Small workshops and garages run screw or piston compressors that stop at 10 bar and restart at 8 bar. They need an upright air receiver between the compressor and the dryer or ring main. It stores air so that the compressor can rest, damps its pulses and lets water and oil drop out. It stands in damp, unheated rooms or under an open roof, with wet, oily condensate inside, and up to 3 m³ of free air a minute passes through it.

The installer lifts it empty with one hoist hook, bolts it to a concrete floor and pipes it from one side. He then adds his own safety valve, drain valve and pressure gauge. The safety valve and drain valve come with bushes for any ISO 228 thread. An inspector must be able to look inside from both ends and read a permanent rating plate.

| Need | Target or limit |
|---|---|
| Yearly volume | 1,500 |
| Air volume | 200 litres nominal, never under 170 |
| Highest working pressure | 11 bar, where the safety valve lifts |
| Water test | 16.5 bar, no permanent stretch |
| Rust | still safe at 11 bar with 1 mm of wall lost |
| Temperature | -20 to +100 °C |
| Floor space | 600 x 600 mm |
| Height | at most 1,750 mm |
| Empty mass | at most 80 kg |
| Inlet and outlet | ISO 228 G1 1/2 female, 40 mm clear bore, one above the other, at least 450 mm apart |
| Gauge port | ISO 228 G1/2 female, on top, towards the pipe side |
| Openings at top and bottom | at least 50 mm clear |
| Room under the drain opening | at least 150 mm |
| Water left after draining | at most 2 mm deep |
| Lifting | hook tip up to 25 mm thick, twice the empty weight |
| Floor fixing | M12 bolts in flush drop-in anchors |

**Design reasoning**

**What the pressure and the water ask for**

1. **Load cases.** There are five: 11 bar in service, 16.5 bar at test, 11 bar again with 1 mm of wall gone, the vessel full of water on its feet, and the empty vessel on one hook. I limit working stress to a third of the steel's yield. For pressure vessel steel P355 that is 355 / 3 = 118 MPa when cold; at 100 °C the yield, and so the limit, is lower.

2. **Diameter 450 mm.** A 350 mm vessel needs about 1.7 m of cylinder to hold even 170 litres, so with ends and legs it passes 1,750 mm. A 550 mm vessel with legs on its side is about 640 mm deep over the feet and rating plate. At 450 mm, a cylinder 1,085 mm long holds 166 litres and each end 12.5, or 191 in all. Between 10 and 8 bar that gives 2 x 191 = 382 litres of free air.

3. **Wall 4 mm, P355.** Hoop stress is 1.1 x 446 / (2 x 4) = 61 MPa, and 82 MPa with 3 mm left.
   - A 3 mm wall would have 2 mm left and reach 123 MPa.
   - A 5 mm wall brings the vessel to about 88 kg.
   - Steel of 235 MPa yield would be limited to 78 MPa, below the 82 MPa of the rusted wall.

4. **Dished ends, not flat ones.** A flat end held at its rim needs 221 x √(0.75 x 1.1 / 118) = 18.5 mm of plate, about 23 kg each. A dished head in 4 mm plate weighs about 7 kg. Its crown radius is 400 mm and its knuckle radius 55 mm, both outside, with a 20 mm straight flange. With the usual shape factor of 1.45, the knuckle sees 1.1 x 396 x 1.45 / (2 x 4) = 79 MPa.

**Getting air through and water out**

5. **Side ports.** They lie 540 mm apart on one upright line, with the inlet below. At 8 bar the air rises through the shell at 0.0056 m³/s / 0.153 m² = 0.04 m/s, slow enough for drops to fall. Each socket passes through the wall and stands 8 mm proud inside at its top and bottom, which leaves room for an inside fillet weld.

6. **Crown and drain ports, G2.** G1 1/2 clears only 44.8 mm inside its thread. G2 clears 56.7 mm, which serves inspection and also lets zinc run in and out. A drain socket 8 mm proud inside would hold back π x 396 x 8² mm³, or 80 ml. These sockets therefore end level with the inside wall, and their inner weld fills a 3 mm bevel.

7. **Gauge port.** It sits 23° from the top pole, above the side ports. Hole and weld stay on the spherical crown, clear of the stressed knuckle.

8. **Zinc inside and out.** Paint cannot be applied or inspected reliably through a 57 mm hole. Hot-dip zinc runs in through the ports and coats the inside wall. It also rules out large sealed pockets, which could burst in the bath.

**Standing, lifting and labelling**

9. **Three legs, not a skirt.** A skirt would hide the drain valve and form a long lap that holds acid. Three legs also stand firm on an uneven floor. Each is an angle of 50 x 50 x 5 mm mild steel S235 with its heel outward and both toes on a pad. Full of water, each carries (72 + 191) x 9.81 / 3 = 860 N, only 2 MPa of direct compression.

10. **Pads.** A 105 x 150 x 4 mm pad spreads each leg's load over the thin wall. A half-round notch of 6 mm radius in its lower edge stays unwelded, to vent and drain the lap.

11. **Feet.** These are 85 mm squares of 6 mm plate. The 18 mm hole gives an M12 bolt 3 mm of play all round. It lies inside the angle, 223 mm from the vessel's axis, which keeps the floor space small but puts the hole under the vessel. No drill can stand over it there, and an installer who marked through the feet would have to move the vessel aside and slide it back unbolted. Each vessel therefore comes with a hardboard template, which has three 16 mm holes 387 mm apart and an arrow to the pipe side. He sets the anchors by it before he lifts the vessel in. The template isn't in the model yet.

12. **One lug beside the crown port.** The port takes the pole, so the 28 mm eye stands 104 mm off the axis. Two lugs would hang the vessel plumb but need a sling, and the brief gives one hook. At 1,500 N the 8 x 6 mm of steel over the eye shears at 1,500 / (2 x 8 x 6) = 16 MPa.

13. **Rating plate on a bracket.** Rivets must not enter the pressure wall, so a 2 mm channel at the rear carries a 1 mm aluminium plate. The plate is still blank in the model; permanent, legible marking must be specified.

**Making 1,500 a year**

- **Shell:** laser cut with its ports, rolled, seam welded and rolled round again. The port holes are cut slightly wide because rolling closes their inner edge. The seam lies opposite the ports and about 66 mm from the nearest pad.
- **Heads:** drawn in one die, 3,000 a year, then pierced. A 3 mm bevel leaves a 1 mm root face for the girth weld.
- **Sockets:** turned from P355, the large ones from heavy tube and the gauge socket from bar. A shoulder on each sets its depth in the wall.
- **Pads:** laser cut from shell plate and rolled.
- **Legs and bracket:** laser cut and bent, left open for the zinc.
- **Feet and lug:** laser cut from one 6 mm plate.
- **Data plate:** laser cut and anodised.
- **Bought:** four stainless blind rivets 3.2 x 8, two R2 plugs, one R1/2 plug, the drilled hardboard template and the printed fitting instructions.

**Order of assembly**

1. Weld the side sockets into the shell from both sides.
2. Weld the end and gauge sockets into the heads, dress the inner welds flush, and add the lug.
3. Line up the heads in a ring clamp and run both girth seams, TIG root and MAG cap.
4. Weld on the pads. Weld the feet to the legs, then the legs to the pads in a levelling jig. Add the bracket.
5. Mask the threads, hang the vessel plumb by its lug and a wire to each of the two far legs, galvanise with all ports open, and chase the threads.
6. Water test, dry, and oil the threads. Rivet on the plate and screw the three plugs in with sealant. The side ports ship open. Pack the template and the fitting instructions with the vessel.

**Check against the brief**

| Target | Verdict |
|---|---|
| 1,500 a year | To be tested in production |
| 200 litres nominal, 170 minimum | Met: 191, which is 9 under the nominal figure |
| 11 bar | To be tested: 61 MPa in the shell, 79 MPa at the knuckle by calculation |
| 16.5 bar water test | To be tested: 92 and 118 MPa by calculation, against 355 MPa yield |
| 1 mm of rust | To be tested: 82 MPa in the shell, 105 MPa at the knuckle before any thinning in the draw. Before release this must be worked out with the thinnest knuckle wall and the yield at 100 °C |
| -20 to +100 °C | To be tested: plate certificates and thread sealant |
| Floor space | Met: 508 x 541 mm |
| Height | Met: 1,557 mm over the lug |
| Empty mass | Not shown yet: 72 kg as drawn and 4.4 m² x 0.5 kg/m² of zinc make 74, against 80; weld beads and plate tolerance must still be added |
| Inlet and outlet | Met: G1 1/2, 44.8 mm clear, 540 mm apart |
| Gauge port | Met: G1/2, on top, towards the pipe side |
| Top and bottom openings | Met: 56.7 mm |
| Room under the drain | Met: 179 mm |
| Water left | To be tested: level by design, but it depends on dressing the weld and standing the vessel plumb |
| Lifting | Hook tip met with a 28 mm eye; the load is to be tested |
| Floor fixing | Met: 18 mm holes for M12 |

**Weak spots that remain**

- On the lug alone the vessel hangs an estimated 8° off plumb. In the zinc bath that would trap air beside the crown port and zinc beside the drain, as their bores reach only 4° from the poles. The bath therefore takes two more wires, one to each far leg. A single one would not do, because the vessel's axis lies 60 to 80 mm to one side of a line from the lug to either leg.
- Threads need chasing by hand after the dip.
- Unbolted, the vessel can fall on the installer. Empty, it weighs 706 N and has its axis only 169 mm inside the outer edge of two feet, so it starts to tip at a push of 706 x 169 / 1,500 = 80 N, 1.5 m up. The fitting instructions tell him to keep it on the hoist hook until all three feet are bolted down. The hazard stays open: the buyer has yet to say whether every installer's hoist can stay on that long. If not, the feet must reach further out.

design.py (build123d, millimetres) builds the pieces and their assembly, and ends with product, the parts list, where each made piece names the folder of its shop programs. Its other words: joins: how the copies of a body hold; order: each copy with the way it comes from, and how far; set: formed after fitting; carries: the load of its use; yearly: how many are made in a year; spec: the ratings, loads, sizes and flows of such a product; fills: oil, gas, sand, potting or vacuum in a vessel, not drawn.

FILE: design.py
"""Vertical air receiver, 191 litres (200 nominal), 11 bar: welded, then hot-dip galvanised inside and out.

Air enters the lower side port and leaves the upper one. It is drawn as sold: before it takes pressure,
the installer bolts the feet down and replaces the three plugs by a safety valve and a drain valve,
each on a reducing bush, and a gauge on its cock.
"""
from math import asin, degrees, sqrt

from build123d import *


RATED_BAR = 11

# Shell and torispherical heads; radii are outside
RADIUS = 225
WALL = 4  # 61 MPa of hoop stress at 11 bar
SHELL_H = 1085
SHELL_Z = 315
SEAM_ANGLE = 120  # the lengthwise weld lies opposite the ports
CROWN_R = 400
KNUCKLE_R = 55
FLANGE_H = 20
BEVEL = 3  # each girth seam is drawn as the groove that its weld bead fills

# Weld-in sockets with ISO 228 pipe threads: major diameter, pitch, outside diameter and length,
# then the diameter, length and bevel of the spigot that enters the wall
SIDE = {"thread": 47.8, "pitch": 2.309, "d": 57, "length": 32,
        "spigot": 63, "inset": 12, "bevel": 0.5}  # G1 1/2 inlet and outlet; room for a fillet inside the shell
END = {"thread": 59.61, "pitch": 2.309, "d": 77, "length": 22,
       "spigot": 74, "inset": WALL, "bevel": BEVEL}  # G2 crown port and drain, with a seat of 76 for a bonded seal
GAUGE = {"thread": 20.96, "pitch": 1.814, "d": 34, "length": 16,
         "spigot": 31, "inset": WALL, "bevel": BEVEL}  # G1/2 gauge port; the weld from inside fills the bevel
CHAMFER = 0.5
HOLE_PLAY = 0.6
HUB_D, HUB_LAND, HUB_RISE = 66, 4, 5  # the side sockets flare to a hub that seats on the shell
PORT_ANGLE = SEAM_ANGLE + 180
PORT_SPACING = 540
PORT_STAND = SIDE["length"] - SIDE["inset"]
GAUGE_TILT = 23  # opening and weld lie within 0.8 of the head's diameter
END_PLUG = {"length": 22, "key": 32, "key_depth": 13}  # DIN 906 R2
GAUGE_PLUG = {"length": 10, "key": 10, "key_depth": 5}  # DIN 906 R1/2

# Legs
LEG_ANGLES = (270, 30, 150)
LEG_W, LEG_T, LEG_R = 50, 5, 5
LEG_H, LEG_RISE = 418, 50  # at the heel, and from there up to the toes
PAD_W, PAD_H, PAD_R = 105, 150, 10
PAD_Z = 347
VENT_D = 12  # an unwelded notch in the pad's lower edge vents and drains the lap
PLATE_T = 6
FOOT_W, FOOT_R, FOOT_MARGIN = 85, 2, 20
ANCHOR_D, ANCHOR_AT = 18, 30  # 3 mm of play round an M12 bolt with a wide washer, in a flush drop-in anchor

# Lifting lug, behind the crown
LUG_R, LUG_EYE_Z, LUG_EYE_D, LUG_FLANK = 22, 28, 28, 20  # takes a hoist hook or a 1 t shackle
LUG_ANGLE, LUG_TILT = 40, 14

# Data plate and its bracket at the rear
BRACKET_ANGLE, BRACKET_Z = 90, 1200
BRACKET_W, BRACKET_H, BRACKET_LEG, BRACKET_T, BEND_R = 120, 90, 28, 2, 2
TAG_W, TAG_H, TAG_T, TAG_R = 105, 74, 1, 4
BRACKET_HOLE = 3.5  # with room for the zinc
RIVET_GRID = (92, 60, 2, 2)
RIVET_D, RIVET_HOLE, RIVET_HEAD_D, RIVET_HEAD_H = 3.2, 3.3, 6.5, 1  # ISO 15983 blind rivet
RIVET_BORE, RIVET_BULB_D, RIVET_BULB_H = 2, 4.5, 3  # as set

BORE_R = RADIUS - WALL
MEAN_R = RADIUS - WALL / 2
KNUCKLE_X = RADIUS - KNUCKLE_R
CROWN_ARC = degrees(asin(KNUCKLE_X / (CROWN_R - KNUCKLE_R)))
CROWN_Z = FLANGE_H - sqrt((CROWN_R - KNUCKLE_R) ** 2 - KNUCKLE_X**2)  # the crown's centre, from the rim
PORT_D = SIDE["spigot"] + HOLE_PLAY
PORT_W = PORT_D * MEAN_R / BORE_R  # cut wide, as rolling closes the inner edge
PORT_Z = [(SHELL_H + side * PORT_SPACING) / 2 for side in (-1, 1)]
PAD_ARC = degrees(PAD_W / (RADIUS + WALL / 2))
HEEL_R = sqrt((RADIUS + WALL) ** 2 - (LEG_W - LEG_T) ** 2 / 2) + (LEG_W + LEG_T) / sqrt(2)  # both toes touch the pad


def sag(radius, chord):
    """How far an arc rises over its chord."""
    return radius - sqrt(radius**2 - chord**2 / 4)


def on_crown(tilt):
    """A place on the outside of a head, tilt degrees from its pole, with z pointing out."""
    return Pos(0, 0, CROWN_Z) * Rot(0, tilt, 0) * Pos(0, 0, CROWN_R)


def seated(size):
    """Stands a socket's shoulder on the edge of its hole in a head; its back is then level with the inside."""
    return Pos(0, 0, size["length"] - size["inset"] - sag(CROWN_R, size["spigot"] + HOLE_PLAY))


def dome(inset):
    """The solid within a head's outer face, less inset."""
    with BuildPart() as body:
        with BuildSketch(Plane.XZ):
            with BuildLine():
                knuckle = CenterArc((KNUCKLE_X, FLANGE_H), KNUCKLE_R - inset, 0, 90 - CROWN_ARC)
                crown = CenterArc((0, CROWN_Z), CROWN_R - inset, 90 - CROWN_ARC, CROWN_ARC)
                Polyline(crown @ 1, (0, 0), (RADIUS - inset, 0), knuckle @ 0)
            make_face()
        revolve(axis=Axis.Z)
    return body.part


def make_shell():
    """The lengthwise seam lies at -x, the ports at +x."""
    with BuildPart() as shell:
        with BuildSketch():
            Circle(RADIUS)
            Circle(BORE_R, mode=Mode.SUBTRACT)
        extrude(amount=SHELL_H)
        with BuildSketch(Plane.YZ):
            with Locations([(0, z) for z in PORT_Z]):
                SlotOverall(PORT_W, PORT_D)
        extrude(amount=RADIUS + WALL, mode=Mode.SUBTRACT)
    return shell.part


def make_bottom_head():
    outside, inside = dome(0), dome(WALL)
    with BuildPart() as head:
        add(outside)
        chamfer(head.edges().sort_by(Axis.Z)[0], BEVEL)
        add(inside, mode=Mode.SUBTRACT)
        with Locations(on_crown(0)):
            Hole((END["spigot"] + HOLE_PLAY) / 2, 2 * WALL)
    return head.part


def make_top_head():
    """The same pressing, pierced once more for the gauge socket."""
    pressing = make_bottom_head()
    with BuildPart() as head:
        add(pressing)
        with Locations(on_crown(GAUGE_TILT)):
            Hole((GAUGE["spigot"] + HOLE_PLAY) / 2, 2 * WALL)
    return head.part


def socket(size):
    """A half coupling with a locating shoulder, threaded right through; its mouth is z = 0."""
    stand = size["length"] - size["inset"]
    with BuildPart() as coupling:
        with BuildSketch():
            Circle(size["d"] / 2)
        extrude(amount=-stand)
        with BuildSketch(Plane.XY.offset(-stand)):
            Circle(size["spigot"] / 2)
        extrude(amount=-size["inset"])
        chamfer(coupling.edges().sort_by(Axis.Z)[0], size["bevel"])
        Hole(size["thread"] / 2)
        chamfer(coupling.edges().group_by(Axis.Z)[-1], CHAMFER)
    return coupling.part


def make_side_socket():
    coupling = socket(SIDE)
    with BuildPart() as boss:
        add(coupling)
        with BuildSketch(Plane.XZ):
            neck, hub = SIDE["d"] / 2, HUB_D / 2
            with Locations((0, -PORT_STAND)):
                Polygon((neck, 0), (hub, 0), (hub, HUB_LAND), (neck, HUB_LAND + HUB_RISE), align=None)
        revolve(axis=Axis.Z)
    return boss.part


def make_end_socket():
    return socket(END)


def make_gauge_socket():
    return socket(GAUGE)


def make_lifting_lug():
    """Stands along y; its foot is cut to the crown."""
    with BuildPart() as lug:
        with BuildSketch():
            with BuildLine():
                eye = CenterArc((0, LUG_EYE_Z), LUG_R, LUG_FLANK, 180 - 2 * LUG_FLANK)
                Polyline(eye @ 1, eye @ 1 + eye % 1 * 2 * LUG_EYE_Z, eye @ 0 - eye % 0 * 2 * LUG_EYE_Z, eye @ 0)
            make_face()
            Circle(CROWN_R, align=(Align.CENTER, Align.MAX), mode=Mode.SUBTRACT)
            with Locations((0, LUG_EYE_Z)):
                Circle(LUG_EYE_D / 2, mode=Mode.SUBTRACT)
        extrude(amount=PLATE_T / 2, both=True)
    return lug.part


def make_leg_pad():
    with BuildPart() as pad:
        with BuildSketch(Plane.XZ.rotated((0, 0, -PAD_ARC / 2))):
            with Locations((RADIUS, 0)):
                Rectangle(WALL, PAD_H, align=Align.MIN)
        revolve(axis=Axis.Z, revolution_arc=PAD_ARC)
        fillet(pad.edges().sort_by(SortBy.LENGTH)[:4], PAD_R)
        with Locations(Pos(RADIUS + WALL, 0, 0) * Rot(0, 90, 0)):
            Hole(VENT_D / 2)
    return pad.part


def make_leg():
    """Plate bent to an equal angle, heel on the z axis. Both flanges rise to their toes; the top stays open, so zinc runs through."""
    with BuildPart() as leg:
        with BuildSketch() as angle:
            Rectangle(LEG_W, LEG_T, align=Align.MIN)
            Rectangle(LEG_T, LEG_W, align=Align.MIN)
            fillet(angle.vertices().sort_by_distance((LEG_T, LEG_T))[0], LEG_R)
            fillet(angle.vertices().sort_by_distance((0, 0))[0], LEG_R + LEG_T)
        extrude(amount=LEG_H)
        with BuildSketch(Plane.YZ, Plane.XZ.offset(-LEG_T)):
            Polygon((LEG_R + LEG_T, LEG_H), (LEG_W, LEG_H), (LEG_W, LEG_H + LEG_RISE), align=None)
        extrude(amount=LEG_T)
    return leg.part


def make_foot():
    """The leg's heel stands over the origin."""
    with BuildPart() as foot:
        with BuildSketch():
            with Locations((-FOOT_MARGIN, -FOOT_MARGIN)):
                RectangleRounded(FOOT_W, FOOT_W, FOOT_R, align=Align.MIN)
            with Locations((ANCHOR_AT, ANCHOR_AT)):
                Circle(ANCHOR_D / 2, mode=Mode.SUBTRACT)
        extrude(amount=PLATE_T)
    return foot.part


def make_plate_bracket():
    """A channel with its face on z = 0; it keeps the rivets out of the pressure wall."""
    with BuildPart() as bracket:
        with BuildSketch(Plane.XZ) as channel:
            Rectangle(BRACKET_W, BRACKET_LEG, align=(Align.CENTER, Align.MAX))
            with Locations((0, -BRACKET_T)):
                Rectangle(BRACKET_W - 2 * BRACKET_T, BRACKET_LEG, align=(Align.CENTER, Align.MAX), mode=Mode.SUBTRACT)
            fillet(channel.vertices().group_by(Axis.Y)[-2], BEND_R)
            fillet(channel.vertices().group_by(Axis.Y)[-1], BEND_R + BRACKET_T)
        extrude(amount=BRACKET_H / 2, both=True)
        with GridLocations(*RIVET_GRID):
            Hole(BRACKET_HOLE / 2)
    return bracket.part


def make_data_plate():
    with BuildPart() as plate:
        with BuildSketch():
            RectangleRounded(TAG_W, TAG_H, TAG_R)
            with GridLocations(*RIVET_GRID):
                Circle(RIVET_HOLE / 2, mode=Mode.SUBTRACT)
        extrude(amount=TAG_T)
    return plate.part


def make_rivet():
    """A blind rivet, set from the front; its head bears on z = 0."""
    grip = TAG_T + BRACKET_T
    with BuildPart() as rivet:
        with BuildSketch(Plane.XZ):
            with BuildLine():
                head = TangentArc((0, RIVET_HEAD_H), (RIVET_HEAD_D / 2, 0), tangent=(1, 0))
                bulb = ThreePointArc((RIVET_D / 2, -grip), (RIVET_BULB_D / 2, -grip - RIVET_BULB_H / 2), (RIVET_D / 2, -grip - RIVET_BULB_H))
                Polyline(head @ 1, (RIVET_D / 2, 0), bulb @ 0)
                Polyline(bulb @ 1, (0, -grip - RIVET_BULB_H), head @ 0)
            make_face()
        revolve(axis=Axis.Z)
        Hole(RIVET_BORE / 2)
    return rivet.part


def plug(thread, length, key, key_depth):
    """A headless pipe plug with a hexagon socket; its outer face is z = 0."""
    with BuildPart() as body:
        with BuildSketch():
            Circle(thread / 2)
        extrude(amount=-length)
        with BuildSketch():
            RegularPolygon(key / 2, 6, major_radius=False)
        extrude(amount=-key_depth, mode=Mode.SUBTRACT)
    return body.part


def make_end_plug():
    return plug(END["thread"], **END_PLUG)


def make_gauge_plug():
    return plug(GAUGE["thread"], **GAUGE_PLUG)


shell_at = Pos(0, 0, SHELL_Z) * Rot(0, 0, PORT_ANGLE)
top_at = shell_at * Pos(0, 0, SHELL_H)
bottom_at = shell_at * Rot(180, 0, 0)
inlet_at, outlet_at = [shell_at * Pos(RADIUS + PORT_STAND, 0, z) * Rot(0, 90, 0) for z in PORT_Z]
# Flush inside, the end sockets trap no air, zinc or condensate; their threads therefore stand 18 outside the heads
crown_at, drain_at = [head_at * on_crown(0) * seated(END) for head_at in (top_at, bottom_at)]
gauge_at = top_at * on_crown(GAUGE_TILT) * seated(GAUGE)
lug_at = top_at * Rot(0, 0, LUG_ANGLE - PORT_ANGLE) * on_crown(LUG_TILT) * Rot(90, 0, 0)
feet_at = [Rot(0, 0, angle) * Pos(HEEL_R, 0, 0) * Rot(0, 0, 135) for angle in LEG_ANGLES]
bracket_r = RADIUS - sag(RADIUS, BRACKET_W - 2 * BRACKET_T) + BRACKET_LEG
bracket_at = Rot(0, 0, BRACKET_ANGLE) * Pos(bracket_r, 0, BRACKET_Z) * Plane.YZ.location

if __name__ == "__main__":
    side_socket, end_socket, end_plug = make_side_socket(), make_end_socket(), make_end_plug()
    pad, leg, foot, rivet = make_leg_pad(), make_leg(), make_foot(), make_rivet()
    assembly = Compound(children=[
        shell_at * make_shell(),  # Shell-1
        top_at * make_top_head(),  # Top head-1
        bottom_at * make_bottom_head(),  # Bottom head-1
        *[place * side_socket for place in (inlet_at, outlet_at)],  # Side socket
        *[place * end_socket for place in (crown_at, drain_at)],  # End socket
        gauge_at * make_gauge_socket(),  # Gauge socket-1
        lug_at * make_lifting_lug(),  # Lifting lug-1
        *[Rot(0, 0, angle) * Pos(0, 0, PAD_Z) * pad for angle in LEG_ANGLES],  # Leg pad
        *[place * Pos(0, 0, PLATE_T) * leg for place in feet_at],  # Leg
        *[place * foot for place in feet_at],  # Foot
        bracket_at * make_plate_bracket(),  # Plate bracket-1
        bracket_at * make_data_plate(),  # Data plate-1
        *[bracket_at * Pos(0, 0, TAG_T) * place * rivet for place in GridLocations(*RIVET_GRID)],  # Rivet
        *[place * end_plug for place in (crown_at, drain_at)],  # End plug
        gauge_at * make_gauge_plug(),  # Gauge plug-1
    ])


def galvanised(folder, material="mild steel S235", **more):
    return {"folder": folder, "material": material, "finish": "zinc steel", **more}


def threads(size, plug_size=None):
    """A socket's thread, or that of its plug."""
    length = (plug_size or size)["length"]
    return [{"male": bool(plug_size), "d": size["thread"], "pitch": size["pitch"], "from": [0, 0, 0], "to": [0, 0, -length]}]


def put(copy, way):
    return {"put": [copy], "from": way, "travel": 60}


def out_of(place):
    return place.z_axis.direction


VESSEL_STEEL = "pressure vessel steel P355"
OILED = "black oiled steel"
UP, DOWN = [0, 0, 1], [0, 0, -1]
leg_ways = {n: Vector(1, 0, 0).rotate(Axis.Z, angle) for n, angle in enumerate(LEG_ANGLES, 1)}

product = {
    "name": "Vertical galvanised air receiver",
    "yearly": 1500,
    "pieces": {
        "Shell": galvanised("shell", VESSEL_STEEL),
        "Top head": galvanised("top_head", VESSEL_STEEL),
        "Bottom head": galvanised("bottom_head", VESSEL_STEEL),
        # The threads are masked from the zinc, then chased and coated with black rust-proofing oil
        "Side socket": galvanised("side_socket", VESSEL_STEEL, threads=threads(SIDE), inside=OILED),
        "End socket": galvanised("end_socket", VESSEL_STEEL, threads=threads(END), inside=OILED),
        "Gauge socket": galvanised("gauge_socket", VESSEL_STEEL, threads=threads(GAUGE), inside=OILED),
        "Lifting lug": galvanised("lifting_lug"),
        "Leg pad": galvanised("leg_pad", VESSEL_STEEL),
        "Leg": galvanised("leg"),
        "Foot": galvanised("foot"),
        "Plate bracket": galvanised("plate_bracket"),
        "Data plate": {"folder": "data_plate", "material": "aluminium 5052-H32", "finish": "aluminium"},
        "Rivet": {"bought": "blind rivet ISO 15983 3.2x8 A2", "material": "stainless steel 304", "finish": "stainless steel", "set": True},
        # The plugs wedge in their sockets with thread sealant; their 1:16 taper is drawn parallel
        "End plug": {"bought": "hexagon socket pipe plug DIN 906 R2, zinc plated", "material": "steel", "finish": "zinc steel",
                     "threads": threads(END, END_PLUG)},
        "Gauge plug": {"bought": "hexagon socket pipe plug DIN 906 R1/2, zinc plated", "material": "steel", "finish": "zinc steel",
                       "threads": threads(GAUGE, GAUGE_PLUG)},
    },
    # The girth seams are full-penetration butt welds without backing: lined up in a ring clamp, TIG root, MAG cap
    # Each socket is welded from inside as well, before the heads go on, so that no crevice opens to the wet side
    # Outside, the sockets and all else take MAG fillets of 4 mm (2 mm on the bracket), whose beads are left out
    "joins": [[a, b, "weld"] for a, b in [
        ("Top head-1", "Shell-1"), ("Bottom head-1", "Shell-1"),
        ("Side socket-1", "Shell-1"), ("Side socket-2", "Shell-1"), ("Plate bracket-1", "Shell-1"),
        ("End socket-1", "Top head-1"), ("Gauge socket-1", "Top head-1"), ("Lifting lug-1", "Top head-1"),
        ("End socket-2", "Bottom head-1"),
        *[(f"Leg pad-{n}", "Shell-1") for n in leg_ways],
        *[(f"Leg-{n}", f"Leg pad-{n}") for n in leg_ways],
        *[(f"Foot-{n}", f"Leg-{n}") for n in leg_ways],
    ]],
    "order": [
        {"put": ["Shell-1"]},
        put("Side socket-1", out_of(inlet_at)),
        put("Side socket-2", out_of(outlet_at)),
        {"group": "bottom", "steps": [{"put": ["Bottom head-1"]}, put("End socket-2", DOWN)]},
        put("@bottom", DOWN),
        {"group": "top", "steps": [{"put": ["Top head-1"]}, put("End socket-1", UP), put("Gauge socket-1", out_of(gauge_at)),
                                   put("Lifting lug-1", UP)]},
        put("@top", UP),
        *[step for n, way in leg_ways.items() for step in (
            put(f"Leg pad-{n}", way),
            {"group": f"leg {n}", "steps": [{"put": [f"Foot-{n}"]}, put(f"Leg-{n}", UP)]},
            put(f"@leg {n}", way))],
        put("Plate bracket-1", out_of(bracket_at)),
        # after galvanising, chasing the threads and the water test
        put("Data plate-1", out_of(bracket_at)),
        *[put(f"Rivet-{n}", out_of(bracket_at)) for n in (1, 2, 3, 4)],
        put("End plug-1", UP),
        put("End plug-2", DOWN),
        put("Gauge plug-1", out_of(gauge_at)),
    ],
    "carries": [{"on": ["Bottom head-1"], "newtons": 1900}],  # full of test water
    "fills": [{"in": "Shell-1", "of": "compressed air", "litres": 191}],
    "spec": {
        "mates": [["Side socket-1", "G1 1/2"], ["Side socket-2", "G1 1/2"], ["End socket-1", "G2"], ["End socket-2", "G2"],
                  ["Gauge socket-1", "G1/2 port", gauge_at.position, out_of(gauge_at)]],
        "loads": [{"in": "Shell-1", "bar": RATED_BAR}, {"on": "Lifting lug-1", "newtons": 1500, "way": UP}],  # twice the empty weight
        "flows": [{"of": "air", "bar": RATED_BAR, "bore": 40,
                   "in": (inlet_at * Pos(0, 0, -WALL)).position, "out": (outlet_at * Pos(0, 0, -WALL)).position}],
        "size": [508, 541, 1557],
        "grams": 72000,
    },
}
